**Background**

Schools, clubs and hobbyists who learn to program microcontrollers need a small round line-following robot that works out of the box. They run it on line courses and line mazes indoors, and write its control program themselves. The maker is a small electronics firm that assembles circuit boards and sells about 5,000 of these robots a year. It is a middle-priced product, so cost matters, but speed and repeatable driving matter too.

**Goals**

- Follow 19 mm black tape on white card, and notice side branches while centred on the line.
- Reach 1 m/s, and turn on the spot at corners.
- Drive at the same speed for the same command, from full cells to nearly flat ones.
- Run for an hour on a charge.
- Show two lines of eight characters, and give the user's program three buttons.
- Leave the user a field of solder pads on a 2.54 mm grid for added circuits.

**Constraints**

- The robot turns within a 105 mm circle, stands no higher than 40 mm and weighs no more than 150 g with its cells.
- Power comes from rechargeable cells of a common household size, changed without tools. A thumb may press any cell home with 30 N.
- A jammed wheel must not damage the motors or the electronics.
- It accepts the usual 2 x 3 programmer plug and a two-pin charger plug, both on a 2.54 mm pitch.
- Use is indoors, on dry, flat floors.
- The firm can pay for a few small moulds that open in one straight line, without slides. Assembly is by hand with screwdriver, nut driver and soldering iron.

---

**1. What the brief demands of the drive**

At 150 g or less, grip is the limit. I aim for 133 g, which weighs 1.30 N. With a friction coefficient of 1 and all the weight on two 32 mm wheels, each tyre slips at 1.30 / 2 x 16 = 10 mN m. At 1 m/s such a wheel turns at 600 rpm. The other real load is a thumb: 30 N is over twenty times the robot's weight.

**2. Two driven wheels and one ball**

Steered front wheels, as on a car, cannot turn a robot on the spot. Two wheels on one axle through the centre of a round body can, and the body then sweeps only its own circle. A third contact, a free ball 34.8 mm behind the axle, makes it stand. A second ball in front would give four contacts on a stiff body, and an uneven card joint could then unload a driven wheel.

The wheels stand 81.4 mm apart in notches, inside the round outline. The tyres' inner faces clear the notch edges by 40.7 - 3.25 - 36.5 = 0.95 mm.

Three contacts don't carry a thumb everywhere. On a table it would tip the robot onto its sensors from the front cells, and sideways from more than 5 mm beside the middle of the outer rear one. Four black nylon spacers under the board, 3.05 mm off the floor, are its feet. The front pair stands 40.3 mm ahead of the axle, beyond the outer cell at 25.9 mm, and stops the nose at 4 degrees, with 4 mm left under the sensors. The rear pair stands 35.5 mm behind the axle and 26 mm to each side. It stops a sideways tip at 9 degrees. There a thumb on the outer cell has moved from 30.1 to 32.9 mm behind the axle, and still presses 3 mm inside the line from ball to foot.

**3. The circuit board is the chassis**

A separate 2 mm ABS deck of this outline would add about 13 g, a mould and a wiring harness. One 94 mm FR4 board, 1.6 mm thick, carries everything instead, and its tracks replace the harness.

The worst thumb load, 14.1 mm ahead of the axle, bends it front to back between the wheels and the front feet with 30 x 14.1 x 26.2 / 40.3 = 275 N mm. Across the 73 mm between the notches that is about 9 MPa. Side to side, the wheels and feet bend it more, with 9.75 x 40.7 + 5.25 x 17.7 = 490 N mm. Where holes leave 67 mm of its middle that is about 17 MPa, still little for FR4. Stiffness decides the thickness: half of it would bend eight times as far and work the solder joints.

**4. Motors on top, sensors underneath**

The gearmotors are 10 mm high and lie flat on the board, which puts its top 16 - 5 = 11 mm above the floor. With the motors hung below, the board's underside would be at 21 mm and the sensor faces at 19.3 mm. As chosen they are at 7.7 mm.

Five reflective sensors sit 44.4 mm from the centre. One is on the centre line. Two are 9.8 mm to each side, just beyond the edges of the 19 mm tape, so a small drift changes their reading. Two more at 25.1 mm see side branches.

**5. Motor, gearbox and constant speed**

The bought gearmotor, geared 29.86:1, gives 680 rpm free and 42 mN m stalled at 9.25 V. At 600 rpm it still has 42 x (1 - 600/680) = 5 mN m. A 50:1 gearbox would run free at 406 rpm, or 0.68 m/s, and miss the target. Straight on 9.25 V, the chosen motor's stall torque is four times what the tyres can hold.

Motors fed straight from the cells would see 3.5 to 6 V and slow down as the cells drain. A boost converter holds 9.25 V instead, and a linear regulator takes 5 V from it for the logic. That is 0.25 V above the motors' rated range, so their maker must be asked and their life is to be tested.

The resettable fuse at the cells holds 1.1 A and trips by 2.2 A. One stalled motor takes up to 1.9 A from them, which may not trip it and can burn out that motor. So each motor also has its own resettable fuse, a surface-mount part in one of its two tracks, that holds 0.14 A, trips by 0.34 A and has at most 6.5 ohm. Behind it a jammed motor of 9.25 / 0.54 = 17.1 ohm still draws 9.25 / (17.1 + 6.5) = 0.39 A at full command. Below 0.34 / 0.39 = 87% of that command the fuse may not trip, and up to 0.34² x 17.1 = 2.0 W can go on heating the jammed motor. Whether it survives that is to be tested.

The fuse costs torque. I estimate the motor's free current at 0.06 A, so at 600 rpm and 5 mN m it draws 0.06 + 0.48 x 5 / 42 = 0.117 A, driven by 0.117 x 17.1 = 2.0 V. Through 23.6 ohm these give 0.085 A, which leaves (0.085 - 0.06) x 42 / 0.48 = 2 mN m. Both wheels then still push with 2 x 2 / 16 = 0.25 N, a fifth of the robot's weight and well above its rolling drag on card. Stalled, each motor still gives (0.39 - 0.06) x 42 / 0.48 = 29 mN m, nearly three times what the tyres can hold.

The fuse also moves the speed, because its resistance rises with warmth and after a trip. At 0.085 A it takes up to 0.085 x 6.5 = 0.55 V. Running free at 680 rpm, the motor has 9.25 - 0.06 x 17.1 = 8.2 V left after its own resistance, so 0.55 V is worth 0.55 x 680 / 8.2 = 46 rpm, or 8% of 600 rpm. Unequal fuses would also pull the robot to one side. If speed or heat fails its test, a stall cut-off of low resistance must replace these fuses.

**6. Which cells, and where**

Four AA cells of about 26 g would bring the robot to 189 g. Four AAA cells weigh 48 g. Two AAA cells are too weak: both motors stalled behind their fuses take at least 2 x 0.39 x 9.25 = 7.2 W, and two cells behind 0.24 ohm deliver at most 2.4² / (4 x 0.24) = 6 W. Four behind 0.39 ohm can give 14.8 W.

Two bought holders stacked would reach 11 + 2 x 12.8 = 36.6 mm, and the 5.9 mm display on top would pass 40 mm. So one holder lies ahead of the axle and one behind, at 20 and 24.2 mm. The extra distance behind makes room for the display's socket. The cells nearly balance over the axle, which keeps most of the weight on the driven wheels.

**7. The ball rises through the board**

A 12.7 mm ball on the floor reaches 1.7 mm above the board's top, under the rear holder. The moulded PA6 caster cup therefore has a 2 mm saddle that lifts the holder clear. The holder's own screw clamps the cup, so it needs no fastener. Two slit fingers keep the ball in. The mould reaches their barbs through openings in the saddle, without slides.

**8. Holding the motors**

The board hangs from the motors, so the brackets carry the body's weight as well as the drive torque. Each is an ABS hood with two 2-56 screws. A narrow pad under the roof holds the ears 0.12 mm off the board until the screws pull them down, and the roof then presses on the motor. Clamping without this spring would leave the motor loose whenever it came out small. Ribs between the gearbox plates hold it endwise, and the hood covers the open gears.

**9. Wheels**

The hub is ABS, pressed on the D-shaft, and the tyre is silicone, stretched over a rib on the rim. At 10,000 of each a year, moulds pay.

**10. Display and connections**

The 8 x 2 display plugs in above the rear holder, because the board has no free area of 40 x 30 mm. Thirty spare pads lie ahead of the front holder. The programmer's header and the charger's socket stand near the rim. The only loose conductors are four short wires from the motor tabs to the board.

**Making**

- Chassis board: etched, routed and reflowed, with all surface-mount parts underneath.
- Hub, motor bracket, caster cup: injection moulded in two-plate moulds.
- Tyre: compression moulded.
- Motor lead: bent copper wire, tinned.
- Bought: gearmotors, holders, cells, ball, display, sensors, connectors, jumpers, buttons, buzzer, capacitors, feet, screws and nuts.

**Assembly and service**

1. Reflow the underside, then solder the leaded parts, lowest first.
2. Screw on the feet first, as the rear holder covers two of their screws. Seat the caster cup, screw down both holders and solder their pins.
3. Snap the ball in from below. It comes after the rear nut, whose driver needs its room.
4. Fit tyres to hubs, press the wheels on the shafts and solder the leads into the motor tabs.
5. Lower each motor with its leads into the board. Add bracket and nuts, drive the screws from below, then solder the leads.
6. Fit jumpers and cells, and plug in the display.

**Check against the brief**

- Turning circle: met, 94 of 105 mm. Height: met, 33.2 of 40 mm. Mass: met, 133 of 150 g.
- 1 m/s: not yet shown. About 2 mN m is left at each wheel, but it runs free at only 680 x (9.25 - 0.06 x 23.6) / 8.2 = 650 rpm, 8% over the need, on an estimated current; to be measured. Turning on the spot: met.
- Tape and branches: the positions suit, but 7.7 mm is a long reading distance. To be tested; if too long, the sensors must sit lower.
- Constant speed: met in steady running as the cells drain. The motors' fuses may shift it by up to 8%, and unequally left and right; to be tested. A full-speed reversal is estimated to dip the motor rail to 6.5 V; to be tested.
- One hour: 0.9 Ah / 0.4 A gives 2.2 h; the current is an estimate, to be tested.
- Cells changed without tools: met, but the display must be unplugged to reach the rear pair.
- 30 N on any cell: the board holds, at 17 MPa of some 300, but the motors' clamping isn't shown to. On a table the robot tips by up to 9 degrees until a foot touches, and its sensors and soldered pins stay 4 mm clear.
- Jammed wheel: each motor's own fuse trips by 0.34 A, and a jammed motor draws at least 0.39 A at full command. Below 87% of full command the fuse may not trip; whether the motor survives that is to be tested. Whether the fuse trips before the motor overheats, yet holds through hard starts and reversals, is to be tested. The electronics are safe: a bridge carries 1.2 A, and a jammed motor draws at most 0.54 A.
- Text, buttons, pads, programmer and charger plugs: met, with 8 x 2 characters, three buttons, thirty pads, a 2 x 3 header and a two-pin socket.
- Dry, flat floors: met, with 2.95 mm under the caster cup, the lowest fixed point.
- Moulds without slides, hand tools: met. Cost: not costed; parts, moulds and labour must be priced before release.

Two more points stay open. The bracket's clamping force, about 18 N, may vary from 3 to 47 N with tolerances and needs testing; a thumb on a cell can exceed it and lift the motor slightly off the board. The roof and its gap must be reworked until the least force, after creep, exceeds the thumb's. With its only ball behind the axle, the robot can dip its nose onto the front feet under hard braking or a hard start in reverse, so programs should ramp the speed in both. Whether that will do is a question for the buyer; if not, weight has to move back.

design.py (build123d, millimetres) builds the pieces and their assembly, and ends with product, the parts list, where each made piece names the folder of its shop programs. Its other words: bodies: what moves as one, the first standing still; joins: how the copies of a body hold; joints: a tree, each at 0 in the pose drawn; holds_by: the pair that keeps a setting, or hand, or load; couples: gears, screws, belts and cables; rolls: how it runs on the floor; cables: drawn only; order: each copy with the way it comes from, and how far; show: about six seconds of the product at work; along: threaded on before the wire is fixed; yearly: how many are made in a year; spec: the ratings, loads, sizes and flows of such a product; drives: what moves each axis. Part 1 of 2:

FILE: design.py
"""X is the robot's left, y its rear, z up; the axle's middle is over the origin."""
import math

from build123d import *


BOTTOM = (Align.CENTER, Align.CENTER, Align.MIN)
TOP = (Align.CENTER, Align.CENTER, Align.MAX)
SIDES = (1, -1)  # left, right
DRAFT, ROOT_R = 0.5, 0.4  # of moulded walls, and their inside corners

# Stance
WHEEL_D = 32
AXLE_Z = WHEEL_D / 2
MOTOR_H = 10
BOARD_T = 1.6
DECK_Z = AXLE_Z - MOTOR_H / 2  # top of the board: the motors lie flat on it
BOARD_Z = DECK_Z - BOARD_T

# Chassis board
BOARD_D = 94
NOTCH_X, NOTCH_L, NOTCH_R = 36.5, 33.5, 0.8
PITCH, PIN, PAD_HOLE = 2.54, 0.64, 1.0  # 0.1 inch header grid, square pin, plated hole
PIN_GRIP = PIN - 0.04  # between the leaves of a socket's or jumper's contact
WIRE_HOLE = 0.9  # for the holders' pins and the motor leads
TAIL = 3.0  # of a soldered lead, from the top of the board down
DECK_HOLES, DECK_HOLE_D = [(s * 29.8, y) for s in SIDES for y in (-26.6, 32.4)], 2.3
FIELD_AT = (0, -37.45)  # 10 x 3 spare pads ahead of the front holder
RIM_OUTER, RIM_INNER = 45.5, 43
RIM_STEP = 3.2  # degrees from pad to pad
RIM_GROUPS = (18.9, 40, 54.8)  # first pad of each group of four
SENSOR_R, SENSOR_ANGLES = 44.4, (34.4, 12.7, 0, -12.7, -34.4)
SENSOR_L, SENSOR_W, SENSOR_H = 3.6, 2.9, 1.7

# Gearmotor: micro metal gearmotor, 10 x 12 face, 3 mm D-shaft. z runs out along the shaft from the face plate
FACE_X = 36.4
MOTOR_W, GEARBOX_L, CAN_L, CAN_WALL, CAP_T = 12, 9, 14, 0.4, 1
CAN_END = -GEARBOX_L - CAN_L
PLATE_W, PLATE_T, MID_PLATE_Z = 11.85, 0.75, -5.2  # the plates are as high as the can, and stand on the board with it
POST_D, POSTS = 2.4, [(3.6, -3), (-3.6, 3)]
SHAFT_D, SHAFT_FLAT, SHAFT_L = 3, 2.5, 9.3
ARBOR_D, ARBOR_BORE = 1, 1.04
BUSH_D, BUSH_L = 3, 1.2  # sintered rotor bushes
TAB_X, TAB_END, TAB_W, TAB_T, TAB_EYE = 3.5, -25.5, 1.5, 0.3, 0.6
MODULE = 0.15
STAGES = [(16, 31), (14, 33), (13, 35), (14, 34)]  # pinion and gear, from the rotor to the output: 29.86 to 1
PIN_ANGLES = (33, 213)  # of the two cluster pins

# Motor lead: tinned copper wire, hooked through a tab's eye and bent down into the board
MOTOR_LEAD_D, MOTOR_LEAD_R, MOTOR_LEAD_LEG = 0.5, 0.75, 1
LEAD_X, LEAD_Y = FACE_X + TAB_END + TAB_W / 2, TAB_X + MOTOR_LEAD_R + 0.35

# Motor bracket: origin in its underside between its screws, x outward
BRACKET_X, BRACKET_SCREW_Y = 32, 9.1
HOOD_IN, HOOD_OUT, HOOD_H, ROOF_T = -7, 4.5, 11.4, 1.2
HOOD_ROOM, HOOD_WALL = 12.16, 1.03  # at the foot; for all its draft, the room takes gearbox plates of the full 12 at the top
HOOD_W = HOOD_ROOM + 2 * HOOD_WALL
# A pad under the roof lies on both gearbox plates and the can, and lifts the ears off the board by CLAMP_GAP.
# The screws close that gap, and the sprung roof presses the gearmotor down with about 18 N; drawn before they are tightened
CLAMP_GAP, CLAMP_PAD_W = 0.12, 1
EAR_D, EAR_T, EAR_BLEND, NUT_SEAT = 8.6, 2.2, 2, 1.2
RIB_W, RIB_PLAY, RIB_YS = 1, 0.1, (5.4, 5.65)  # ribs inside the gearbox's face and rear plates; the rear pair clears the first gear

# Screws, ASME B18.6.3: major diameter, pitch, length, head diameter and height, nut across flats and height, clearance hole
UNC_2_56 = dict(d=2.18, pitch=0.454, length=6.35, head=4.2, high=1.6, flats=3.97, nut=1.6, hole=2.4)
UNC_4_40 = dict(d=2.84, pitch=0.635, length=6.35, head=5.56, high=2.03, flats=6.35, nut=2.4, hole=3.1)
UNC_4_40_LONG = UNC_4_40 | dict(length=7.94)  # passes the caster's saddle too

# Feet: threaded hex spacers under the board, just higher than the caster cup, catch the robot when a thumb tips it
FOOT = UNC_2_56 | dict(flats=4.76, nut=6.35)
FOOT_R, FOOT_ANGLES = 44, (23.7, 143.8)  # front, rear
FOOT_ROOM = 3.5  # no rim pads nearer than this

# Wheel: z runs outward from the hub's middle plane
TRACK = 81.4
RIM_D, RIM_W, WINDOW_D, BOSS_D = 26, 6.2, 22.6, 5.8
BOSS_END = FACE_X + SHAFT_L - TRACK / 2
BEAD_D, BEAD_W = 27.6, 2  # rib that keeps the tyre on
SPOKES, SPOKE_ANGLE, SPOKE_BLEND, WINDOW_R, SLIT_W = 3, 20, 0.5, 1.6, 0.8
# Only the first 3 mm of the bore grip, and the rest guides. There the shaft crushes a rib under each spoke, which keeps
# the grip over the mould's tolerance; the wheel pulls off with about 50 N
HUB_PRESS, CRUSH, CRUSH_R = 0.03, 0.1, 0.25
TYRE_W, TYRE_SHOULDER, TYRE_CROWN, TYRE_STRETCH = 6.5, 1.2, 0.5, 0.6
GROOVES, GROOVE_ANGLE, GROOVE_DEPTH = 90, 1.5, 0.35
SLIT_ANGLES = {1: 124, -1: 52}

# Caster: origin at the ball's centre
BALL_D, BALL_Y = 12.7, 34.8
CUP_D, CUP_HOLE, CUP_PLAY, CUP_SKIRT = 14.5, 14.8, 0.1, 3.4
FLANGE_D, FLANGE_T, CROWN_D = 15.4, 2, 8
FLANGE_Z = DECK_Z - BALL_D / 2  # its underside
SADDLE_L, SADDLE_W = 46, 24  # the flange runs on under nearly the whole of the rear holder and carries it
FINGER_YS, SKIRT_SLIT, SLIT_TOP = (-2.9, 1.1), 1, 3.2  # a slit finger on each side keeps the ball in
CUP_MOUTH, BARB_ANGLE = 11.6, 25
NUT_GAP_ANGLE = 45  # the skirt is open toward the rear holder's nut, for a 1/4 inch nut driver

# Cell holder BH-421 for two IEC R03 (AAA) cells, 10.5 x 44.5 at most: origin under the middle of its flat floor
HOLDER_YS = (-20, 24.2)
HOLDER_L, HOLDER_W, HOLDER_H, HOLDER_R = 52.4, 24.5, 12.8, 3.5
ROOM_L, ROOM_W, FLOOR_T, SIDE_H = 48.8, 22.3, 1.85, 8
HEAD_SEAT_D, HEAD_SEAT_Z = 6, 1.25  # sinks the screw's head clear of the cells
HOLDER_ZS = (DECK_Z, DECK_Z + FLANGE_T)  # the front one lies on the board, the rear one on the caster's saddle
CELL_D, CELL_L, CELL_Y = 10.3, 43.8, 5.9  # cells are 43.5 to 44.5 long; a short one is drawn
CELL_Z = FLOOR_T + CELL_D / 2
LIP_FROM, LIP_TO, LIP_SLOPE, LIP_TOP, LIP_TIP_Y = 8, 23.2, 2, 11.3, 9.8
LIP_INSIDE = [(ROOM_W / 2 + 0.06, SIDE_H), (10.7, 9.45), (LIP_TIP_Y, 10.6)]  # y, z: follows a 10.5 cell
RECESS_D, RECESS_DEPTH, LAND_D, EYELET_HOLE = 8.6, 0.6, 5.2, 2.5
DIVIDER_T, DIVIDER_H, GUSSET_H, GUSSET_L = 1.1, 5, 11, 10  # a gusset at each end backs the cells against the lips
RAMP_W, RAMP_ANGLE = 3.2, 30  # above each plus contact, to lead the cell's nub onto it
FLOOR_HOLES, FLOOR_HOLE_D = [(15, -2.7), (-15, 2.7)], 2.8

# The holder's contacts: z runs from the end wall toward the cell, y up
WIRE_D, WIRE_BEND_R, EYE_R = 0.6, 1.2, 1.55
WIRE_X = (ROOM_L - WIRE_D) / 2
TERMINAL_Y = CELL_Y + WIRE_BEND_R
TERMINAL_L = CELL_Z + FLANGE_T + 2.6  # from the cell's axis down through the board
EYELET_HEAD_D, EYELET_HEAD_T, EYELET_D, EYELET_BORE = 5, 0.4, 2.4, 1.7
EYELET_GRIP = (HOLDER_L - ROOM_L) / 2 - RECESS_DEPTH + WIRE_D
PETALS, PETAL_W, PETAL_R = 6, 1.3, 2.4
CONTACT_X = ROOM_L / 2 - WIRE_D - EYELET_HEAD_T
COIL_RADII = (3.75, 3.5, 3.3, 3.1, 2.85, 2.6, 2.3, 2.0, 1.8, 1.6)  # half turns, base to tip: 1.8 N/mm
SPRING_FREE = 8  # a 43.5 cell presses the cone back 3.7 with 6.7 N or more, a 44.5 cell 4.7
SPRING_FITTED = ROOM_L / 2 + CONTACT_X - CELL_L
COIL_PITCH = (SPRING_FITTED + 0.3 - WIRE_D) / (len(COIL_RADII) / 2 - 1)  # drawn as fitted, 0.3 into the cell that it presses on

# Display, 8 x 2 characters: origin on top of its board, in the middle of its 2 x 7 plug
SOCKET_Y, SOCKET_H = 3.5 * PITCH, 8.5
DISPLAY_Z = 28.5  # pressed, it comes to rest on the rear holder's lips before its pins yield
LCD_W, LCD_L, LCD_T, LCD_FRONT = 40, 30, 1.2, -2.9
LCD_HOLE_X, LCD_HOLE_D, LCD_HOLE_PITCH = 18, 2.4, 30
BEZEL_W, BEZEL_L, BEZEL_H, BEZEL_T, BEZEL_Y = 37.4, 23, 4.7, 0.4, 14.8
VIEW_W, VIEW_L, VIEW_LIP, GLASS_T = 30.4, 14.2, 0.9, 2.2
STRIP_H = BEZEL_H - VIEW_LIP - GLASS_T
LCD_VIAS = [(s * 13, y) for s in SIDES for y in (-1.8, 1.9)] + [(-19.3, y) for y in (11.5, 17.5)]
BEZEL_TABS = [(s * 15, BEZEL_Y + t * (BEZEL_L - BEZEL_T) / 2) for s in SIDES for t in SIDES]
PLUG_DEPTH = 6  # of the pins in the socket


def on_rim(radius, angle):
    """A place on the board, by its angle from straight ahead toward the left."""
    return radius * math.sin(math.radians(angle)), -radius * math.cos(math.radians(angle))


def grid(columns, rows, pitch=PITCH):
    return [((i - (columns - 1) / 2) * pitch, (j - (rows - 1) / 2) * PITCH) for i in range(columns) for j in range(rows)]


def placed(points, x, y, angle=0):
    c, s = math.cos(math.radians(angle)), math.sin(math.radians(angle))
    return [(x + u * c - v * s, y + u * s + v * c) for u, v in points]


# Leaded parts on top of the board: x, y, angle; and their pins
ISP_AT = (-31.9, 21.2, 90)
CHARGE_AT = (33.3, -22.3, 56)
BUZZER_AT = (-31.4, -18.4, 225)
CAPACITORS_AT = [(30.8, -16.9, 90), (37.5, 21, 90)]
JUMPERS_AT = [(19.6, -34.9, 0), (-19.6, -34.9, 0), (-PITCH / 2, -2 * PITCH, 0)]
BUTTON_R, BUTTON_ANGLE = 44.5, 15.4
BUTTONS_AT = {name: (*on_rim(BUTTON_R, 180 + k * BUTTON_ANGLE), k * BUTTON_ANGLE) for name, k in (("A", -1), ("B", 0), ("C", 1))}
BUTTONS_AT |= {"power": (29.6, 18.7, 90), "reset": (31, 26.9, 0)}
SOCKET_PINS, ISP_PINS, PAIR_PINS = grid(7, 2), grid(3, 2), grid(2, 1)
BUTTON_PINS, BUZZER_PINS, CAPACITOR_PINS = grid(2, 1, 6.5), grid(2, 1, 4), grid(2, 1, 2.5)
BUTTON_L, BUTTON_W, BUTTON_H, COVER_T, KEY_L, KEY_W, KEY_H, KEY_TRAVEL = 6, 3.5, 3.3, 0.2, 3, 1.5, 4.3, 0.25
ISP_L, ISP_W, ISP_H, ISP_WALL, ISP_FLOOR = 15.2, 8.8, 9.2, 1.1, 2.4
LEAD_D = 0.7  # of the buzzer's and the capacitors' wires
BUZZER_D, BUZZER_H, PORT_W, PORT_REACH = 9, 4.5, 4.4, 6.2
CAPACITOR_D, CAPACITOR_H, SLEEVE_T = 6.3, 5.4, 0.15
SPACER_H, POST_H, JUMPER_H = 2.5, 8.4, 6.9

# Pads left free for the user
FIELD_PADS = placed(grid(10, 3), *FIELD_AT)
CENTRE_PADS = [(i * PITCH, j * PITCH) for j, reach in ((1, 3), (0, 3), (-1, 2)) for i in range(-reach, reach + 1)] + [(i * PITCH, -2 * PITCH) for i in (1, 2)]
RIM_PADS = [on_rim(RIM_OUTER, s * (first + k * RIM_STEP)) for s in SIDES for first in RIM_GROUPS for k in range(4)]
RIM_PADS += [on_rim(RIM_INNER, s * (RIM_GROUPS[0] + k * RIM_STEP)) for s in SIDES for k in range(4)]
RIM_PADS += [on_rim(RIM_INNER, a) for a in (41.3, 44.8, 49.4, 52.2, 55, 58, 61.3, 64.5, -41.3, -44.8, -48, -51.6, -56.6, -65)]
RIM_PADS += [on_rim(41, -63.2), on_rim(39.7, -53.4)]
FEET = [on_rim(FOOT_R, s * a) for s in SIDES for a in FOOT_ANGLES]
RIM_PADS = [p for p in RIM_PADS if min(math.dist(p, at) for at in FEET) > FOOT_ROOM]
LED_PADS_AT = [(14.6, -35.6, 90), (-14.6, -35.6, 90), (34.2, 15.7, 90)]  # for the optional leaded LEDs
BATTERY_PADS_AT = (23, 9.2, 90)

MOTOR_PADS = [(s * LEAD_X, t * LEAD_Y) for s in SIDES for t in SIDES]
HOLDER_PADS = [(WIRE_X, y + t * TERMINAL_Y) for y in HOLDER_YS for t in (-1, 1)]  # plus, minus of each holder
BRACKET_SCREWS = [(s * BRACKET_X, t * BRACKET_SCREW_Y) for s in SIDES for t in SIDES]
LEADED = [(SOCKET_PINS, (0, SOCKET_Y, 0)), (ISP_PINS, ISP_AT), (BUZZER_PINS, BUZZER_AT)]
LEADED += [(PAIR_PINS, at) for at in (CHARGE_AT, *JUMPERS_AT, *LED_PADS_AT, BATTERY_PADS_AT)]
LEADED += [(CAPACITOR_PINS, at) for at in CAPACITORS_AT] + [(BUTTON_PINS, at) for at in BUTTONS_AT.values()]
PLATED_HOLES = FIELD_PADS + CENTRE_PADS + RIM_PADS + [p for pins, at in LEADED for p in placed(pins, *at)]


# ---------------------------------------------------------------- chassis

def board_outline():
    with BuildSketch() as outline:
        Circle(BOARD_D / 2)
        with Locations(*[(s * (NOTCH_X + 10), 0) for s in SIDES]):
            Rectangle(20, NOTCH_L, mode=Mode.SUBTRACT)
        fillet([v for v in outline.vertices() if abs(abs(v.Y) - NOTCH_L / 2) < 0.01], NOTCH_R)
        with Locations((0, BALL_Y)):
            Circle(CUP_HOLE / 2, mode=Mode.SUBTRACT)
    return outline.sketch


def make_chassis_board():
    with BuildPart() as board:
        with BuildSketch():
            add(board_outline())
            for places, d in ((PLATED_HOLES, PAD_HOLE), (HOLDER_PADS + MOTOR_PADS, WIRE_HOLE), (DECK_HOLES, DECK_HOLE_D), (BRACKET_SCREWS + FEET, UNC_2_56["hole"]), ([(0, y) for y in HOLDER_YS], UNC_4_40["hole"])):
                with Locations(*places):
                    Circle(d / 2, mode=Mode.SUBTRACT)
        extrude(amount=BOARD_T)
    return board.part


def finger_window():
    """Opening through the flange, hidden by the holder, by which the mould reaches the upper faces of the fingers' barbs."""
    r, top = BALL_D / 2 + CUP_PLAY + 0.02, FLANGE_Z + FLANGE_T
    knee, inner = -r * math.tan(math.radians(BARB_ANGLE / 2)), CUP_MOUTH / 2 - 0.1
    foot = knee - (r - inner) / math.tan(math.radians(BARB_ANGLE))
    with BuildPart() as window:
        with BuildSketch(Plane.XZ):
            Polygon((0, foot), (inner, foot), (r, knee), (r + (top - knee) * math.tan(math.radians(DRAFT)), top), (0, top), align=None)
        revolve(axis=Axis.Z)
        with BuildSketch(Plane.XY.offset(-CUP_SKIRT)):
            with Locations((0, FINGER_YS[0])):
                Rectangle(CUP_D, FINGER_YS[1] - FINGER_YS[0], align=(Align.CENTER, Align.MIN))
        extrude(amount=BALL_D, taper=-3, mode=Mode.INTERSECT)
    return window.part


def make_caster_cup():
    room, mouth, screw_y = BALL_D / 2 + CUP_PLAY, CUP_MOUTH / 2, HOLDER_YS[1] - BALL_Y
    slits = (FINGER_YS[0] - SKIRT_SLIT / 2, FINGER_YS[1] + SKIRT_SLIT / 2)
    with BuildPart() as barbs:
        with BuildSketch(Plane.XZ):  # with a lead-in for the ball
            Polygon((mouth, -1), (mouth, 0.3 - CUP_SKIRT), (mouth + 0.3, -CUP_SKIRT), (room + 0.3, -CUP_SKIRT), (room + 0.3, -1), align=None)
        revolve(axis=Axis.Z)
        with Locations((0, sum(slits) / 2)):
            Box(CUP_D, slits[1] - slits[0], BALL_D, mode=Mode.INTERSECT)
    with BuildPart() as cup:
        with BuildSketch(Plane.XY.offset(FLANGE_Z)) as flange:
            Circle(FLANGE_D / 2)
            with Locations((0, screw_y)):
                RectangleRounded(SADDLE_L, SADDLE_W, 2)
            fillet([v for v in flange.vertices() if abs(v.X) < FLANGE_D and abs(v.Y - screw_y - SADDLE_W / 2) < 0.01], 1)
        extrude(amount=FLANGE_T, taper=1)
        with BuildSketch(Plane.XY.offset(FLANGE_Z)):
            Circle(CUP_D / 2)
        extrude(amount=-FLANGE_Z - CUP_SKIRT, taper=DRAFT)
        chamfer(cup.edges().group_by(Axis.Z)[0], 0.2)  # lead-in to the board
        with BuildSketch(Plane.XZ):  # the ball's seat, and its way in
            with BuildLine():
                RadiusArc((0, room), (room, 0), room)
                Polyline((room, 0), (room + CUP_SKIRT * math.tan(math.radians(DRAFT)), -CUP_SKIRT), (0, -CUP_SKIRT), (0, room))
            make_face()
        revolve(axis=Axis.Z, mode=Mode.SUBTRACT)
        add(barbs.part)
        add(finger_window(), mode=Mode.SUBTRACT)
        with BuildSketch(Plane.XY.offset(SLIT_TOP)):
            with Locations(*[(0, y) for y in slits]):
                Rectangle(FLANGE_D, SKIRT_SLIT)
            Polygon(*[on_rim(r, s * NUT_GAP_ANGLE / 2) for r, s in ((room - 1.5, -1), (room + 2, -1), (room + 2, 1), (room - 1.5, 1))], align=None)
        extrude(amount=-BALL_D, taper=-DRAFT, mode=Mode.SUBTRACT)
        with BuildSketch(Plane.XY.offset(FLANGE_Z)):
            Circle(CROWN_D / 2)
            with Locations((0, screw_y)):
                Circle(UNC_4_40["hole"] / 2)
        extrude(amount=FLANGE_T, taper=-1, mode=Mode.SUBTRACT)
    return cup.part


def make_ball():
    with BuildPart() as ball:
        Sphere(BALL_D / 2)
    return ball.part


def pan_screw(size):
    with BuildPart() as screw:
        Cylinder(size["head"] / 2, size["high"], align=BOTTOM)
        fillet(screw.edges().group_by(Axis.Z)[-1], 0.6 * size["high"])
        Cylinder(size["d"] / 2, size["length"], align=TOP)
        chamfer(screw.edges().group_by(Axis.Z)[0], size["pitch"] / 2)
        with BuildSketch(Plane.XY.offset(size["high"])):  # cross recess
            with PolarLocations(0, 2, angular_range=180):
                Rectangle(0.55 * size["head"], 0.13 * size["head"])
        extrude(amount=-0.6 * size["high"], mode=Mode.SUBTRACT)
    return screw.part


def hex_nut(size):
    r, high = size["flats"] / 2, size["nut"]
    with BuildPart() as nut:
        with BuildSketch():
            RegularPolygon(r, 6, major_radius=False)
        extrude(amount=high)
        with BuildSketch(Plane.XZ):
            Polygon((size["d"] / 2, 0), (r, 0), (1.2 * r, 0.12 * r), (1.2 * r, high - 0.12 * r), (r, high), (size["d"] / 2, high), align=None)
        revolve(axis=Axis.Z, mode=Mode.INTERSECT)
    return nut.part


def make_bracket_screw():
    return pan_screw(UNC_2_56)


def make_bracket_nut():
    return hex_nut(UNC_2_56)


def make_holder_screw():
    return pan_screw(UNC_4_40)


def make_caster_screw():
    return pan_screw(UNC_4_40_LONG)


def make_holder_nut():
    return hex_nut(UNC_4_40)


def make_foot():
    return hex_nut(FOOT)


def make_foot_screw():
    return pan_screw(UNC_2_56)


# ---------------------------------------------------------------- wheels and brackets

def d_section(less=0):
    """The gearmotor's 3 mm D-shaft, 2.5 across the flat; the flat looks toward -x."""
    with BuildSketch() as section:
        Circle((SHAFT_D - less) / 2)
        with Locations((SHAFT_D / 2 - SHAFT_FLAT + less / 2, 0)):
            Rectangle(SHAFT_D, SHAFT_D, align=(Align.MAX, Align.CENTER), mode=Mode.SUBTRACT)
    return section.sketch


def hub_windows():
    half = 180 / SPOKES - SPOKE_ANGLE / 2
    with BuildSketch() as window:
        Circle(WINDOW_D / 2)
        Polygon((0, 0), *[Vector(WINDOW_D, 0).rotate(Axis.Z, a) for a in (-half, 0, half)], align=None, mode=Mode.INTERSECT)
        Circle(BOSS_D / 2, mode=Mode.SUBTRACT)
        corners = [v for v in window.vertices() if abs(v.Y) > 0.1]
        fillet([v for v in corners if Vector(v).length > BOSS_D], WINDOW_R)
        fillet([v for v in window.vertices() if abs(v.Y) > 0.1 and Vector(v).length < BOSS_D], 1.2)
    with BuildSketch() as windows:
        with PolarLocations(0, SPOKES):
            add(window.sketch)
    return windows.sketch


def make_hub():
    r, w, lean = RIM_D / 2, RIM_W / 2, math.tan(math.radians(1))
    with BuildPart() as hub:
        with BuildSketch(Plane.XZ) as half:
            Polygon((0, 0), (BEAD_D / 2, 0), (BEAD_D / 2 - lean, BEAD_W / 2), (r, BEAD_W / 2), (r - 2 * lean, w), (0, w), align=None)
            fillet(half.vertices().group_by(Axis.Y)[-1].sort_by(Axis.X)[-1], 0.4)
        revolve(axis=Axis.Z)
        extrude(hub_windows(), amount=w, dir=(0, 0, 1), taper=-1, mode=Mode.SUBTRACT)
        fillet([e for window in hub.faces().sort_by(Axis.Z)[-1].inner_wires() for e in window.edges()], SPOKE_BLEND)
        mirror(about=Plane.XY)
        with BuildSketch(Plane.XZ) as boss:
            Polygon((0, w - 1), (BOSS_D / 2 - 0.08, w - 1), (BOSS_D / 2 - 0.15, BOSS_END), (0, BOSS_END), align=None)
            fillet(boss.vertices().group_by(Axis.Y)[-1].sort_by(Axis.X)[-1], 0.4)
        revolve(axis=Axis.Z)
        extrude(d_section(), amount=BOSS_END, mode=Mode.SUBTRACT)
        with BuildSketch():
            add(d_section(HUB_PRESS))
            with PolarLocations(SHAFT_D / 2 - CRUSH + CRUSH_R, 2, start_angle=-180 / SPOKES, angular_range=720 / SPOKES):
                Circle(CRUSH_R, mode=Mode.SUBTRACT)
            with Locations((SHAFT_D / 2 - SHAFT_FLAT + CRUSH - CRUSH_R, 0)):  # on the flat
                Circle(CRUSH_R, mode=Mode.SUBTRACT)
        extrude(amount=-w, mode=Mode.SUBTRACT)
        with Locations((0, 0, -w)):  # lead-in for the shaft
            Cone(SHAFT_D / 2 + 0.3, SHAFT_D / 2 - 0.7, 1, align=BOTTOM, mode=Mode.SUBTRACT)
        with BuildSketch():  # the slit lets the boss spring open on the shaft
            Rectangle(BOSS_D, SLIT_W, align=(Align.MIN, Align.CENTER))
        extrude(amount=RIM_W, both=True, taper=-DRAFT, mode=Mode.SUBTRACT)
    return hub.part


def tyre_section(less=0):
    """Crowned tread between round shoulders; less lowers the tread."""
    r, w, bore = WHEEL_D / 2 - less, TYRE_W / 2, (RIM_D - TYRE_STRETCH) / 2
    with BuildSketch(Plane.XZ) as section:
        with BuildLine():
            Polyline((r - TYRE_CROWN, w), (bore + 0.6, w), (bore, RIM_W / 2 - 0.3), (bore, 0.3 - RIM_W / 2), (bore + 0.6, -w), (r - TYRE_CROWN, -w))
            ThreePointArc((r - TYRE_CROWN, -w), (r, 0), (r - TYRE_CROWN, w))
        make_face()
        fillet(section.vertices().group_by(Axis.X)[-1], TYRE_SHOULDER - less)
    return section.sketch


def make_tyre():
    with BuildPart() as groove:
        with BuildSketch(Plane.XZ):
            with Locations((WHEEL_D / 2, 0)):
                Rectangle(3, TYRE_W - 0.7)
        revolve(axis=Axis.Z, revolution_arc=GROOVE_ANGLE)
        revolve(tyre_section(GROOVE_DEPTH), Axis.Z, mode=Mode.SUBTRACT)
    with BuildPart() as tyre:
        revolve(tyre_section(), Axis.Z)
        Cylinder((BEAD_D - TYRE_STRETCH) / 2, BEAD_W, mode=Mode.SUBTRACT)
        with PolarLocations(0, GROOVES, start_angle=1):
            add(groove.part, mode=Mode.SUBTRACT)
    return tyre.part


def motor_room():
    """Room under the hood for the 10 x 12 gearmotor; the roof touches it only with the pad along its middle."""
    length, middle, roof = HOOD_OUT - HOOD_IN + 2, (HOOD_IN + HOOD_OUT) / 2, HOOD_H - ROOF_T
    with BuildPart() as room:
        with BuildSketch():
            with Locations((middle, 0)):
                Rectangle(length, HOOD_ROOM)
        extrude(amount=roof, taper=DRAFT)
        fillet(room.edges().filter_by(Axis.X).group_by(Axis.Z)[-1], ROOT_R)
        with BuildSketch(Plane.XY.offset(MOTOR_H - CLAMP_GAP)):
            with Locations((middle, 0)):
                Rectangle(length, CLAMP_PAD_W)
        extrude(amount=ROOF_T, taper=-45, mode=Mode.SUBTRACT)
    return room.part


def make_motor_bracket():
    length, middle = HOOD_OUT - HOOD_IN, (HOOD_OUT + HOOD_IN) / 2
    reach, face = BRACKET_SCREW_Y + EAR_D / 2, FACE_X - BRACKET_X
    with BuildPart() as ears:
        with BuildSketch(Plane.YZ) as section:
            Rectangle(2 * reach + 2, EAR_T, align=(Align.CENTER, Align.MIN))
            Rectangle(HOOD_W - 0.2, HOOD_H / 2, align=(Align.CENTER, Align.MIN))
            fillet([v for v in section.vertices() if abs(v.Y - EAR_T) < 0.01 and abs(v.X) < reach], EAR_BLEND)
        extrude(amount=EAR_D, both=True)
        with BuildSketch():
            SlotCenterToCenter(2 * BRACKET_SCREW_Y, EAR_D, rotation=90)
        extrude(amount=HOOD_H, taper=1, mode=Mode.INTERSECT)
        with BuildSketch(Plane.XY.offset(NUT_SEAT)):
            with Locations(*[(0, s * BRACKET_SCREW_Y) for s in SIDES]):
                RegularPolygon(UNC_2_56["flats"] / 2 + 0.04, 6, major_radius=False)
        extrude(amount=HOOD_H, taper=-DRAFT, mode=Mode.SUBTRACT)
    with BuildPart() as bracket:
        with BuildSketch():
            with Locations((middle, 0)):
                Rectangle(length, HOOD_W)
        extrude(amount=HOOD_H, taper=DRAFT)
        fillet(bracket.edges().filter_by(Axis.X).group_by(Axis.Z)[-1], 0.8)
        add(ears.part)
        add(motor_room(), mode=Mode.SUBTRACT)
        with BuildSketch(Plane.XY.offset(HOOD_H - ROOF_T)):  # ribs inside the face and rear plates hold the motor endwise
            inset, root = PLATE_T + RIB_PLAY + RIB_W / 2, HOOD_W / 2 - 0.3
            for x, tip in zip((face - inset, face - GEARBOX_L + inset), RIB_YS):
                with Locations(*[(x, s * (tip + root) / 2) for s in SIDES]):
                    Rectangle(RIB_W, root - tip)
        extrude(amount=ROOF_T - HOOD_H, taper=DRAFT)
        with Locations(*[(0, s * BRACKET_SCREW_Y) for s in SIDES]):
            Cylinder(UNC_2_56["hole"] / 2, NUT_SEAT, align=BOTTOM, mode=Mode.SUBTRACT)
    return bracket.part


# ---------------------------------------------------------------- gearmotor, bought complete

CLUSTER_PINS = [Vector(MODULE * sum(stage) / 2, 0).rotate(Axis.Z, a) for stage, a in zip(STAGES[::2], PIN_ANGLES)]
GEAR_AXES = [Vector(0, 0), CLUSTER_PINS[0], Vector(0, 0), CLUSTER_PINS[1], Vector(0, 0)]  # rotor, three clusters, output


def gear_outline(teeth):
    """Involute teeth of 20 degrees, the first on +x."""
    pitch_r, pressure = MODULE * teeth / 2, math.radians(20)

    def flank(r, side, k):
        roll = math.acos(min(1, pitch_r * math.cos(pressure) / r))
        half = 0.45 * math.pi / teeth + math.tan(pressure) - pressure - math.tan(roll) + roll
        return Vector(r, 0).rotate(Axis.Z, math.degrees(side * half) + 360 * k / teeth)

    radii = (pitch_r - 1.25 * MODULE, pitch_r, pitch_r + MODULE)
    edges = []
    for k in range(teeth):
        up, down = [flank(r, -1, k) for r in radii], [flank(r, 1, k) for r in radii[::-1]]
        edges += [Edge.make_three_point_arc(*up), Edge.make_line(up[-1], down[0]), Edge.make_three_point_arc(*down), Edge.make_line(down[-1], flank(radii[0], -1, k + 1))]
    return Face(Wire(edges))


def gear_angles(output):
    """How far rotor, clusters and output stand turned when all teeth are in mesh."""
    angles = [output]
    for k in (3, 2, 1, 0):
        (pinion, gear), line = STAGES[k], GEAR_AXES[k] - GEAR_AXES[k + 1]
        toward = math.degrees(math.atan2(line.Y, line.X))
        angles.insert(0, toward + 180 + 180 / pinion - (angles[0] - toward) * gear / pinion)
    return angles


def can_section(less=0):
    with BuildSketch() as section:
        Circle(MOTOR_W / 2 - less)
        Rectangle(MOTOR_W, MOTOR_H - 2 * less, mode=Mode.INTERSECT)
    return section.sketch


def make_gearbox_frame():
    with BuildPart() as frame:
        with BuildSketch(Plane.XY, Plane.XY.offset(PLATE_T - GEARBOX_L)):
            RectangleRounded(PLATE_W, MOTOR_H, 0.8)
        extrude(amount=-PLATE_T)
        with BuildSketch(Plane.XY.offset(MID_PLATE_Z)):  # partial middle plate: the first cluster passes it
            RectangleRounded(PLATE_W, MOTOR_H, 0.8)
            with Locations((1.4, 0.4)):
                Rectangle(MOTOR_W, MOTOR_H, align=(Align.MIN, Align.MIN), mode=Mode.SUBTRACT)
        extrude(amount=-PLATE_T)
        with Locations(*POSTS):
            Cylinder(POST_D / 2, GEARBOX_L, align=TOP)
        with Locations(*CLUSTER_PINS):
            Cylinder(ARBOR_D / 2, GEARBOX_L, align=TOP)
        Cylinder(3.9 / 2, 0.6, align=BOTTOM)  # output bush
        Cylinder(SHAFT_D / 2 + 0.02, 2 * PLATE_T, mode=Mode.SUBTRACT)
        Cylinder(ARBOR_BORE / 2, GEARBOX_L, align=TOP, mode=Mode.SUBTRACT)
        with Locations((0, 0, -GEARBOX_L)):
            Cylinder(2, PLATE_T, align=BOTTOM, mode=Mode.SUBTRACT)
        with Locations(*[(s * 4.5, 0) for s in SIDES]):  # M1.6 holes, 9 apart, unused
            Cylinder(0.8, PLATE_T, align=TOP, mode=Mode.SUBTRACT)
        with BuildSketch():  # flush screws that hold the face plate on the posts
            with Locations(*POSTS):
                Circle(POST_D / 2 + 0.15)
                Circle(POST_D / 2, mode=Mode.SUBTRACT)
                Rectangle(1.6, 0.35)
                Rectangle(0.35, 1.6)
        extrude(amount=-0.4, mode=Mode.SUBTRACT)
    return frame.part


def cluster(stage, gear_span, pinion_span):
    """The gear of one stage on the pinion of the next."""
    with BuildPart() as part:
        for teeth, (low, high) in ((STAGES[stage][1], gear_span), (STAGES[stage + 1][0], pinion_span)):
            extrude(gear_outline(teeth).moved(Pos(0, 0, low)), amount=high - low, dir=(0, 0, 1))
        Cylinder(ARBOR_BORE / 2, GEARBOX_L, align=TOP, mode=Mode.SUBTRACT)
    return part.part


def make_first_cluster():
    return cluster(0, (-8.1, -7.2), (-7.2, -3.9))


def make_second_cluster():
    return cluster(1, (-5.1, -4.1), (-4.1, -2.4))


def make_third_cluster():
    return cluster(2, (-3.6, -2.5), (-2.5, -0.85))


def make_output_shaft():
    with BuildPart() as shaft:
        extrude(gear_outline(STAGES[3][1]).moved(Pos(0, 0, -2.3)), amount=1.5, dir=(0, 0, 1))
        Cylinder(SHAFT_D / 2, 2)
        extrude(d_section(), amount=SHAFT_L)
        chamfer(shaft.edges().group_by(Axis.Z)[-1], 0.15)
        Cylinder(ARBOR_D / 2, PLATE_T - MID_PLATE_Z, align=TOP)
    return shaft.part


def make_motor_can():
    with BuildPart() as can:
        extrude(can_section().moved(Pos(0, 0, CAN_END)), amount=CAN_L)
        fillet(can.edges().group_by(Axis.Z)[-1], 0.4)
        extrude(can_section(CAN_WALL).moved(Pos(0, 0, CAN_END)), amount=CAN_L - CAN_WALL, mode=Mode.SUBTRACT)
        with Locations((0, 0, -GEARBOX_L)):
            Cylinder(2, BUSH_L)
            Cylinder(BUSH_D / 2, BUSH_L, mode=Mode.SUBTRACT)
        with BuildSketch(Plane.XZ.offset(MOTOR_H / 2), Plane.XZ.offset(-MOTOR_H / 2)):  # dimples that stop the magnets
            with Locations(*[(s * 2.2, -15.7) for s in SIDES]):
                SlotOverall(5, 0.6, rotation=90)
        extrude(amount=0.15, both=True, mode=Mode.SUBTRACT)
        with Locations((0, 0, CAN_END)):  # notches for the end cap's keys
            Box(MOTOR_W, 2, 1.2, align=BOTTOM, mode=Mode.SUBTRACT)
    return can.part


def make_motor_cap():
    with BuildPart() as cap:
        extrude(can_section().moved(Pos(0, 0, CAN_END)), amount=-CAP_T)
        with BuildSketch(Plane.XY.offset(CAN_END)):
            Circle(MOTOR_W / 2)
            Rectangle(MOTOR_W, 2, mode=Mode.INTERSECT)
            add(can_section(CAN_WALL))
            add(can_section(2 * CAN_WALL), mode=Mode.SUBTRACT)
        extrude(amount=1.2)
        with Locations((0, 0, CAN_END - CAP_T)):
            Cylinder(2.5, 1.2, align=TOP)
        with Locations((0, 0, CAN_END)):
            Cylinder(BUSH_D / 2, BUSH_L, align=TOP, mode=Mode.SUBTRACT)
            Cylinder(0.8, 3, align=TOP, mode=Mode.SUBTRACT)
            with Locations(*[(s * TAB_X, 0) for s in SIDES]):
                Box(TAB_T, TAB_W, CAP_T, align=TOP, mode=Mode.SUBTRACT)
        with BuildSketch(Plane.XY.offset(CAN_END - CAP_T)):  # pockets beside the tabs, and notches where the can is staked over
            with GridLocations(2 * TAB_X, 5.6, 2, 2):
                Circle(0.6)
            with GridLocations(MOTOR_W, 0, 2, 1):
                Rectangle(2.4, 1.6)
        extrude(amount=0.6, mode=Mode.SUBTRACT)
    return cap.part


def make_motor_brush():
    """Solder tab with its eye, and the brush leaf, which lies on the commutator."""
    with BuildPart() as brush:
        with Locations((TAB_X, 0, TAB_END)):
            Box(TAB_T, TAB_W, CAN_END + 1.4 - TAB_END, align=BOTTOM)
        fillet(brush.edges().filter_by(Axis.X).group_by(Axis.Z)[0], 0.5)
        with Locations((TAB_X, 0, TAB_END + TAB_W / 2)):
            Cylinder(TAB_EYE / 2, TAB_T, rotation=(0, 90, 0), mode=Mode.SUBTRACT)
        with BuildSketch(Plane.XY.offset(CAN_END + 0.5)):
            Polygon((TAB_X, 0.55), (TAB_X, 0.75), (1.5, 1.3), (-0.8, 1.3), (-0.8, 1.1), (1.5, 1.1), align=None)
        extrude(amount=0.9)
    return brush.part


def make_motor_bush():
    with BuildPart() as bush:
        Cylinder(BUSH_D / 2, BUSH_L)
        Hole(ARBOR_BORE / 2)
    return bush.part


def make_motor_magnet():
    with BuildPart() as magnet:
        with BuildSketch(Plane.XZ):
            with Locations((MOTOR_W / 2 - CAN_WALL, -15.5)):
                Rectangle(1.5, 9.5, align=(Align.MAX, Align.CENTER))
        revolve(axis=Axis.Z, revolution_arc=50)
        mirror(about=Plane.XZ)
    return magnet.part


def make_motor_rotor():
    with BuildPart() as rotor:  # three-pole core, commutator and pinion on a 1 mm shaft
        with BuildSketch(Plane.XY.offset(-19)):
            Circle(3.85)
            Circle(3.3, mode=Mode.SUBTRACT)
            with PolarLocations(3.5, 3, start_angle=60):
                Rectangle(2, 1.2, mode=Mode.SUBTRACT)
            with PolarLocations(1.8, 3):
                Rectangle(3.2, 1.1)
            Circle(1.1)
        extrude(amount=7.5)
        with Locations((0, 0, CAN_END + 0.1)):
            Cylinder(1.1, 4, align=BOTTOM)
        with Locations((0, 0, -6.6)):
            Cylinder(ARBOR_D / 2, 18, align=TOP)
        extrude(gear_outline(STAGES[0][0]).moved(Pos(0, 0, -8.25)), amount=1.5, dir=(0, 0, 1))
    return rotor.part


def make_motor_winding():
    with BuildPart() as winding:  # a coil on each pole
        with BuildSketch(*[Plane.YZ.rotated((0, 0, a)).offset(1.2) for a in (0, 120, 240)]):
            with Locations((0, -15.25)):
                RectangleRounded(3, 9.5, 0.9)
                Rectangle(1.1, 7.5, mode=Mode.SUBTRACT)
        extrude(amount=1.7)
    return winding.part


# ---------------------------------------------------------------- motor leads

MOTOR_LEAD = ((0, 0, -TAIL), (0, 0, 1), (1, 0, 0), [("FEED", TAIL + MOTOR_H / 2 - MOTOR_LEAD_R), ("BEND", 90, MOTOR_LEAD_R, 0), ("FEED", MOTOR_LEAD_LEG)])


def wire_form(d, start, heading, toward, moves):
    """Round wire swept from its start, heading and side of the first bend, along its moves: FEED length, TURN angle, BEND angle radius pitch."""
    at, heading, toward = Vector(start), Vector(heading), Vector(toward)
    with BuildPart() as wire:
        for word, amount, *bend in moves:
            if word == "TURN":
                toward = toward.rotate(Axis((0, 0, 0), heading), amount)
                continue
            with BuildSketch(Plane(at, x_dir=toward, z_dir=heading)):
                Circle(d / 2)
            if word == "FEED":
                extrude(amount=amount)
                at += heading * amount
                continue
            (radius, pitch), centre, spin = bend, at + toward * bend[0], Axis((0, 0, 0), heading.cross(toward))
            if pitch:
                helix = Edge.make_helix(pitch, pitch * amount / 360, radius)
                sweep(path=Plane(centre, x_dir=-toward, z_dir=spin.direction) * helix, is_frenet=True)
            else:
                revolve(axis=Axis(centre, spin.direction), revolution_arc=amount)
            heading, toward = heading.rotate(spin, amount), toward.rotate(spin, amount)
            at = centre - toward * radius + spin.direction * (pitch * amount / 360)
    return wire.part


def make_motor_lead():
    """z = 0 is the top of the board."""
    return wire_form(MOTOR_LEAD_D, *MOTOR_LEAD)


# ---------------------------------------------------------------- cell holders, bought complete with their contacts

def lip_windows():
    """Openings in the floor under the four lips."""
    inner, outer = LIP_TIP_Y - 0.1, LIP_INSIDE[0][0]
    with BuildPart() as windows:
        with BuildSketch(Plane.XY.offset(SIDE_H)):
            with Locations(*[(s * (LIP_FROM + LIP_TO) / 2, t * (inner + outer) / 2) for s in SIDES for t in SIDES]):
                Rectangle(LIP_TO - LIP_FROM, outer - inner)
        extrude(amount=-SIDE_H, taper=-DRAFT)
    return windows.part


def make_cell_holder():
    lean = math.tan(math.radians(DRAFT))
    outer = HOLDER_W / 2 - SIDE_H * lean
    with BuildPart() as lip:  # curls over the cell
        with BuildSketch(Plane.YZ):
            with BuildLine():
                ThreePointArc(*LIP_INSIDE)
                Line(LIP_INSIDE[-1], (10.4, LIP_TOP))
                ThreePointArc((10.4, LIP_TOP), (11.6, 9.8), (outer, SIDE_H))
                Line((outer, SIDE_H), LIP_INSIDE[0])
            make_face()
        extrude(amount=HOLDER_L / 2)
        with BuildSketch(Plane.XZ) as side:
            Polygon((LIP_FROM, SIDE_H), (LIP_TO, SIDE_H), (LIP_TO - LIP_SLOPE, LIP_TOP + 0.1), (LIP_FROM + LIP_SLOPE, LIP_TOP + 0.1), align=None)
            fillet(side.vertices().group_by(Axis.Y)[-1], 2.5)
        extrude(amount=-HOLDER_W, mode=Mode.INTERSECT)
        mirror(about=Plane.YZ)
        mirror(about=Plane.XZ)
    with BuildPart() as holder:
        with BuildSketch():
            Rectangle(HOLDER_L, HOLDER_W)
        extrude(amount=HOLDER_H, taper=DRAFT)
        fillet(holder.edges().filter_by(Axis.X).group_by(Axis.Z)[-1], HOLDER_R)
        fillet([e for f in holder.faces().sort_by(Axis.X)[::len(holder.faces()) - 1] for e in f.edges() if e.center().Z > 1], 0.5)
        with BuildSketch(Plane.XY.offset(FLOOR_T)):
            Rectangle(ROOM_L, ROOM_W)
        extrude(amount=HOLDER_H, taper=-DRAFT, mode=Mode.SUBTRACT)
        fillet(holder.edges().filter_by_position(Axis.Z, FLOOR_T - 0.01, FLOOR_T + 0.01), ROOT_R)
        with BuildSketch(Plane.XY.offset(SIDE_H)):
            Rectangle(ROOM_L + 2 * (SIDE_H - FLOOR_T) * lean, 2 * HOLDER_W)
        extrude(amount=HOLDER_H, taper=-DRAFT, mode=Mode.SUBTRACT)
        add(lip.part)
        add(lip_windows(), mode=Mode.SUBTRACT)
        with BuildPart() as divider:  # parted at the screw; the right gusset is slotted for the link wire
            with BuildSketch(Plane.XZ):
                end, gap = ROOM_L / 2, HEAD_SEAT_D / 2 + 0.4
                Polygon((gap, FLOOR_T), (end + 0.3, FLOOR_T), (end + 0.3, GUSSET_H), (end - GUSSET_L, DIVIDER_H), (gap + 0.3, DIVIDER_H), align=None)
                mirror(about=Plane.YZ)
                with Locations((-end, CELL_Z + 2)):
                    Rectangle(2 * WIRE_D + 0.2, GUSSET_H, align=(Align.CENTER, Align.MIN), mode=Mode.SUBTRACT)
            extrude(amount=DIVIDER_T, both=True)
            with BuildSketch(Plane.XY.offset(FLOOR_T)):
                Rectangle(HOLDER_L, DIVIDER_T)
            extrude(amount=HOLDER_H, taper=DRAFT, mode=Mode.INTERSECT)
        with BuildPart() as ramp:
            with BuildSketch(Plane.XZ.offset(CELL_Y)):
                foot, back = CELL_Z + EYELET_HEAD_D / 2 + 0.05, ROOM_L / 2 + 0.3
                Polygon((CONTACT_X, foot), (back, foot), (back, foot + (back - CONTACT_X) / math.tan(math.radians(RAMP_ANGLE))), align=None)
            extrude(amount=RAMP_W / 2, both=True)
            add(ramp.part.rotate(Axis.Z, 180))
        for s in SIDES:  # end walls: a recess with a land round the eyelet hole for each cell, and a slot between them
            floor = Plane((s * (HOLDER_L / 2 - RECESS_DEPTH), 0, CELL_Z), x_dir=(0, s, 0), z_dir=(s, 0, 0))
            with BuildSketch(floor):
                with Locations(*[(t * CELL_Y, 0) for t in SIDES]):
                    Circle(RECESS_D / 2)
                with Locations((0, -0.5)):
                    RectangleRounded(1.4, 6.6, 0.3)
            extrude(amount=RECESS_DEPTH, taper=-3, mode=Mode.SUBTRACT)
            with BuildSketch(floor):
                with Locations(*[(t * CELL_Y, 0) for t in SIDES]):
                    Circle(RECESS_D / 2)
                    Circle(LAND_D / 2, mode=Mode.SUBTRACT)
            extrude(amount=-0.2, mode=Mode.SUBTRACT)
            with BuildSketch(floor):
                with Locations(*[(t * CELL_Y, 0) for t in SIDES]):
                    Circle(EYELET_HOLE / 2)
            extrude(amount=-2, mode=Mode.SUBTRACT)
        with BuildSketch():
            Circle(UNC_4_40["hole"] / 2)
            with Locations(*FLOOR_HOLES):
                Circle(FLOOR_HOLE_D / 2)
            with Locations(*[(ROOM_L / 2 - 0.55, t * TERMINAL_Y) for t in SIDES]):  # for the two terminal wires
                Rectangle(1.1, 1.1)
        extrude(amount=FLOOR_T + ROOT_R, mode=Mode.SUBTRACT)
        with BuildSketch(Plane.XY.offset(HEAD_SEAT_Z)):
            Circle(HEAD_SEAT_D / 2)
        extrude(amount=FLOOR_T - HEAD_SEAT_Z, taper=-2, mode=Mode.SUBTRACT)
    return holder.part


COIL = [("BEND", 180, r, COIL_PITCH if 0 < k < len(COIL_RADII) - 1 else 0) for k, r in enumerate(COIL_RADII)]
LINK_SLANT = math.degrees(math.asin((COIL_RADII[0] - EYE_R) / (2 * CELL_Y)))
EYE_WRAP = 270
EYE_START = Vector(1, 0).rotate(Axis.Z, 90 - LINK_SLANT - EYE_WRAP)
TERMINAL_SPRING = ((-WIRE_BEND_R, -TERMINAL_L, 0), (0, 1, 0), (1, 0, 0),
                   [("FEED", TERMINAL_L - COIL_RADII[0] - WIRE_BEND_R), ("BEND", 90, WIRE_BEND_R, 0), ("TURN", 180), *COIL])
PLUS_LEAD = ((WIRE_BEND_R, -TERMINAL_L, 0), (0, 1, 0), (-1, 0, 0),
             [("FEED", TERMINAL_L - EYE_R - WIRE_BEND_R), ("BEND", 90, WIRE_BEND_R, 0), ("TURN", 180), ("BEND", EYE_WRAP / 2, EYE_R, 0), ("BEND", EYE_WRAP / 2, EYE_R, 0)])
LINK_SPRING = (tuple(Vector(2 * CELL_Y, 0) + EYE_START * EYE_R), tuple(EYE_START.rotate(Axis.Z, 90)), tuple(-EYE_START),
               [("BEND", EYE_WRAP / 2, EYE_R, 0), ("BEND", EYE_WRAP / 2, EYE_R, 0), ("FEED", 2 * CELL_Y * math.cos(math.radians(LINK_SLANT))), *COIL])


def make_terminal_spring():
    return wire_form(WIRE_D, *TERMINAL_SPRING)


def make_link_spring():
    return wire_form(WIRE_D, *LINK_SPRING)


def make_plus_lead():
    return wire_form(WIRE_D, *PLUS_LEAD)


def make_contact_eyelet():
    """Headed tube, split into a star and rolled over the end wall; z = 0 is the underside of its head."""
    wall = (EYELET_D - EYELET_BORE) / 2
    with BuildPart() as eyelet:
        Cylinder(EYELET_HEAD_D / 2, EYELET_HEAD_T, align=BOTTOM)
        fillet(eyelet.edges().group_by(Axis.Z)[-1], 0.3)
        Cylinder(EYELET_D / 2, EYELET_GRIP + wall, align=TOP)
        Hole(EYELET_BORE / 2)
        with BuildSketch(Plane.XY.offset(-EYELET_GRIP)):
            with PolarLocations((PETAL_R + EYELET_BORE / 2) / 2, PETALS):
                RectangleRounded(PETAL_R - EYELET_BORE / 2, PETAL_W, 0.3)
        extrude(amount=-wall)
    return eyelet.part


def make_cell():
    """z = 0 is the minus end."""
    shoulder = CELL_L - 1.2
    with BuildPart() as cell:
        Cylinder(CELL_D / 2, shoulder, align=BOTTOM)
        fillet(cell.edges().filter_by(GeomType.CIRCLE), 0.7)
        with Locations((0, 0, shoulder - 2.6)):  # crimp under the cap
            Torus(CELL_D / 2 + 1.8, 2, mode=Mode.SUBTRACT)
        with BuildSketch(Plane.XY, Plane.XY.offset(shoulder)):  # seam where the sleeve ends
            Circle(CELL_D / 2 - 1)
            Circle(CELL_D / 2 - 1.4, mode=Mode.SUBTRACT)
        extrude(amount=0.15, both=True, mode=Mode.SUBTRACT)
        Cylinder(3.7 / 2, CELL_L, align=BOTTOM)
        fillet(cell.edges().group_by(Axis.Z)[-1], 0.3)
    return cell.part

# ---------------------------------------------------------------- display, bought complete

def make_display_board():
    with BuildPart() as board:
        with BuildSketch():
            with Locations((0, LCD_FRONT)):
                Rectangle(LCD_W, LCD_L, align=(Align.CENTER, Align.MIN))
            with Locations(*[(s * LCD_HOLE_X, 0) for s in SIDES]):
                Circle(LCD_HOLE_D / 2 + 0.1, mode=Mode.SUBTRACT)
            with Locations(*SOCKET_PINS):
                Circle(PAD_HOLE / 2, mode=Mode.SUBTRACT)
            with Locations(*BEZEL_TABS):
                Rectangle(2.2, BEZEL_T + 0.1, mode=Mode.SUBTRACT)
            with Locations(*LCD_VIAS):
                Circle(0.25, mode=Mode.SUBTRACT)
        extrude(amount=-LCD_T)
        with Locations((0, BEZEL_Y, -LCD_T)):  # bonded controller under its resin
            Cone(4, 5.5, 0.9, align=TOP)
    return board.part


def make_display_grommet():
    """Plated mounting hole."""
    with BuildPart() as ring:
        Cylinder(LCD_HOLE_D / 2 + 0.1, LCD_T, align=TOP)
        Cylinder(1.95, 0.1, align=BOTTOM)
        Hole(LCD_HOLE_D / 2)
    return ring.part


def make_display_bezel():
    rear = BEZEL_Y + BEZEL_L / 2
    with BuildPart() as bezel:
        with Locations((0, BEZEL_Y)):
            Box(BEZEL_W, BEZEL_L, BEZEL_H, align=BOTTOM)
            fillet(bezel.edges().group_by(Axis.Z)[-1], 0.7)
            Box(BEZEL_W - 2 * BEZEL_T, BEZEL_L - 2 * BEZEL_T, BEZEL_H - BEZEL_T, align=BOTTOM, mode=Mode.SUBTRACT)
        with Locations((0, BEZEL_Y, BEZEL_H)):  # the window's edge is turned down onto the glass
            Box(VIEW_W + 2 * BEZEL_T, VIEW_L + 2 * BEZEL_T, VIEW_LIP, align=TOP)
        with BuildSketch(Plane.XY.offset(BEZEL_H)):
            with Locations((0, BEZEL_Y)):
                RectangleRounded(VIEW_W, VIEW_L, 0.4)
                with GridLocations(BEZEL_W, 14, 2, 2):  # reliefs beside the end flaps
                    Rectangle(1.8, 5.5)
        extrude(amount=-1.1, mode=Mode.SUBTRACT)
        with BuildSketch(Plane.XY.offset(BEZEL_H)):  # stiffening beads
            with Locations(*[(0, BEZEL_Y + s * (BEZEL_L / 2 - 1.9)) for s in SIDES]):
                SlotOverall(BEZEL_W - 3.5, 1)
        extrude(amount=-0.25, taper=40, mode=Mode.SUBTRACT)
        with Locations((-BEZEL_W / 2, BEZEL_Y, 2.7)):  # opening at the glass's filling seal
            Box(1.2, 7.4, 2.4, mode=Mode.SUBTRACT)
        with Locations((0, BEZEL_Y)):
            with GridLocations(BEZEL_W, BEZEL_L - 2 * BEZEL_T - 0.3, 2, 2):  # seams between the folded walls
                Box(2 * BEZEL_T, 0.3, BEZEL_H - 0.9, align=BOTTOM, mode=Mode.SUBTRACT)
        for y, high in ((BEZEL_Y - BEZEL_L / 2, 0.7), (rear, STRIP_H)):  # the long walls are cut back between the tabs
            with Locations((0, y)):
                Box(22, 2 * BEZEL_T, high, align=BOTTOM, mode=Mode.SUBTRACT)
        with Locations(*BEZEL_TABS):  # reliefs beside each tab
            with GridLocations(2.8, 0, 2, 1):
                Box(0.8, BEZEL_T, 1.3, align=BOTTOM, mode=Mode.SUBTRACT)
        with BuildSketch(Plane.XY.offset(0.1)):  # rear ears
            with Locations(*[(s * LCD_HOLE_X, LCD_HOLE_PITCH) for s in SIDES]):
                Circle(2.1)
                Rectangle(4.2, LCD_HOLE_PITCH - rear + BEZEL_T, align=(Align.CENTER, Align.MAX))
                Circle(LCD_HOLE_D / 2, mode=Mode.SUBTRACT)
            Rectangle(LCD_W, 100, mode=Mode.INTERSECT)
        extrude(amount=BEZEL_T)
        with Locations(*BEZEL_TABS):  # tabs, twisted under the board
            Box(2, BEZEL_T, LCD_T, align=TOP)
            with Locations((0, 0, -LCD_T)):
                Box(2, BEZEL_T, 0.8, rotation=(0, 0, 35), align=TOP)
    return bezel.part


def make_display_glass():
    with BuildPart() as glass:
        with Locations((0, BEZEL_Y, STRIP_H)):
            Box(BEZEL_W - 2, BEZEL_L - 1.2, GLASS_T, align=BOTTOM)
        with BuildSketch(Plane.YZ.offset(1 - BEZEL_W / 2)):  # filling seal
            with Locations((BEZEL_Y, STRIP_H + GLASS_T / 2)):
                SlotOverall(4.5, GLASS_T - 0.4)
        extrude(amount=-0.5, taper=35)
    return glass.part


def make_display_strip():
    with BuildPart() as strip:  # conductive rubber between glass and board
        Box(BEZEL_W - 3, 2, STRIP_H, align=BOTTOM)
    return strip.part


def spacer(pins):
    """Moulded strip of a 2.54 mm pin header."""
    with BuildPart() as strip:
        with BuildSketch():
            with Locations(*[(x, 0) for x in {x for x, _ in pins}]):
                RectangleRounded(PITCH, PITCH * len({y for _, y in pins}), 0.4)
            with Locations(*pins):
                Rectangle(PIN, PIN, mode=Mode.SUBTRACT)
        extrude(amount=SPACER_H)
    return strip.part


def square_pins(pins, low, high):
    with BuildPart() as part:
        with BuildSketch(Plane.XY.offset(low)):
            with Locations(*pins):
                Rectangle(PIN, PIN)
        extrude(amount=high - low)
        chamfer(part.edges().group_by(Axis.Z)[0] + part.edges().group_by(Axis.Z)[-1], 0.15)
    return part.part


def make_display_plug():
    return spacer(SOCKET_PINS)


def make_display_pins():
    with BuildPart() as pins:
        add(square_pins(SOCKET_PINS, DECK_Z + SOCKET_H - PLUG_DEPTH - DISPLAY_Z, 2.4))
        with Locations(*SOCKET_PINS):  # solder
            Cone(1, 0.46, 1.3, align=BOTTOM)
    return pins.part


# ---------------------------------------------------------------- leaded parts, bought; z = 0 is the top of the board

def socket_body(pins):
    """2.54 mm socket for 0.64 square pins."""
    columns, rows = len({x for x, _ in pins}), len({y for _, y in pins})
    with BuildPart() as body:
        Box(columns * PITCH + 0.3, rows * PITCH, SOCKET_H, align=BOTTOM)
        with Locations(*pins):
            Box(1.1, 1.1, SOCKET_H, align=BOTTOM, mode=Mode.SUBTRACT)
        with BuildSketch(Plane.XY.offset(SOCKET_H)):
            with Locations(*pins):
                Rectangle(1.9, 1.9)
        extrude(amount=-0.5, taper=40, mode=Mode.SUBTRACT)
    return body.part


def socket_contacts(pins):
    with BuildPart() as contacts:
        add(square_pins(pins, -TAIL, 1))
        with Locations(*pins):
            Box(1.1, 1.1, SOCKET_H - 1, align=BOTTOM)
            with Locations((0, 0, SOCKET_H - PLUG_DEPTH)):
                Box(PIN_GRIP, PIN, PLUG_DEPTH, align=BOTTOM, mode=Mode.SUBTRACT)
    return contacts.part


def make_display_socket():
    return socket_body(SOCKET_PINS)


def make_display_socket_contacts():
    return socket_contacts(SOCKET_PINS)


def make_charge_socket():
    return socket_body(PAIR_PINS)


def make_charge_socket_contacts():
    return socket_contacts(PAIR_PINS)


def make_programming_header():
    """Shroud for a 2 x 3 IDC plug (AVR ISP); the key slot looks toward the cells."""
    with BuildPart() as shroud:
        Box(ISP_L, ISP_W, ISP_H, align=BOTTOM)
        with BuildSketch(Plane.XY.offset(ISP_FLOOR)):
            Rectangle(ISP_L - 2 * ISP_WALL, ISP_W - 2 * ISP_WALL)
            with Locations((0, -ISP_W / 2)):
                Rectangle(4.5, 4)
        extrude(amount=ISP_H, mode=Mode.SUBTRACT)
        with BuildSketch(Plane.XY.offset(ISP_H)):  # lead-in
            Rectangle(ISP_L - 0.9, ISP_W - 0.9)
        extrude(amount=-0.7, taper=45, mode=Mode.SUBTRACT)
        with Locations(*[(x, ISP_W / 2) for x in (-4.6, 0, 4.6)]):  # grooves in the outer wall
            Box(0.5, 0.5, ISP_H - 1.2, align=BOTTOM, mode=Mode.SUBTRACT)
        with Locations(*[(s * ISP_L / 2, 0) for s in SIDES]):  # openings under the end walls
            Box(2 * ISP_WALL + 0.2, 3.2, 4.5, align=BOTTOM, mode=Mode.SUBTRACT)
        with Locations(*ISP_PINS):
            Box(PIN, PIN, ISP_FLOOR, align=BOTTOM, mode=Mode.SUBTRACT)
    return shroud.part


def make_programming_pin():
    return square_pins([(0, 0)], -TAIL, POST_H + 0.3)


def make_jumper_header():
    return spacer(PAIR_PINS)


def make_jumper_pin():
    return square_pins([(0, 0)], -TAIL, POST_H)


def make_jumper():
    with BuildPart() as jumper:
        Box(5, 2.5, JUMPER_H, align=BOTTOM)
        fillet(jumper.edges().filter_by(Axis.Z), 0.2)
        with BuildSketch(Plane.XY.offset(JUMPER_H - 1.7)):  # finger groove
            Rectangle(6, 3)
            Rectangle(4.6, 1.9, mode=Mode.SUBTRACT)
        extrude(amount=0.6, mode=Mode.SUBTRACT)
        with Locations(*PAIR_PINS):
            Box(PIN_GRIP, PIN, POST_H - SPACER_H + 0.2, align=BOTTOM, mode=Mode.SUBTRACT)
        with Locations(*[(s * 1.7, 0, JUMPER_H) for s in SIDES]):  # dimples in the top
            Cylinder(0.4, 0.1, align=TOP, mode=Mode.SUBTRACT)
    return jumper.part


def round_leads(pins):
    with BuildPart() as leads:
        with Locations(*[(x, y, -TAIL) for x, y in pins]):
            Cylinder(LEAD_D / 2, TAIL + 1.5, align=BOTTOM)
            with Locations((0, 0, TAIL + 1)):  # head, moulded into the part's base
                Cylinder(LEAD_D, 0.5, align=BOTTOM)
    return leads.part
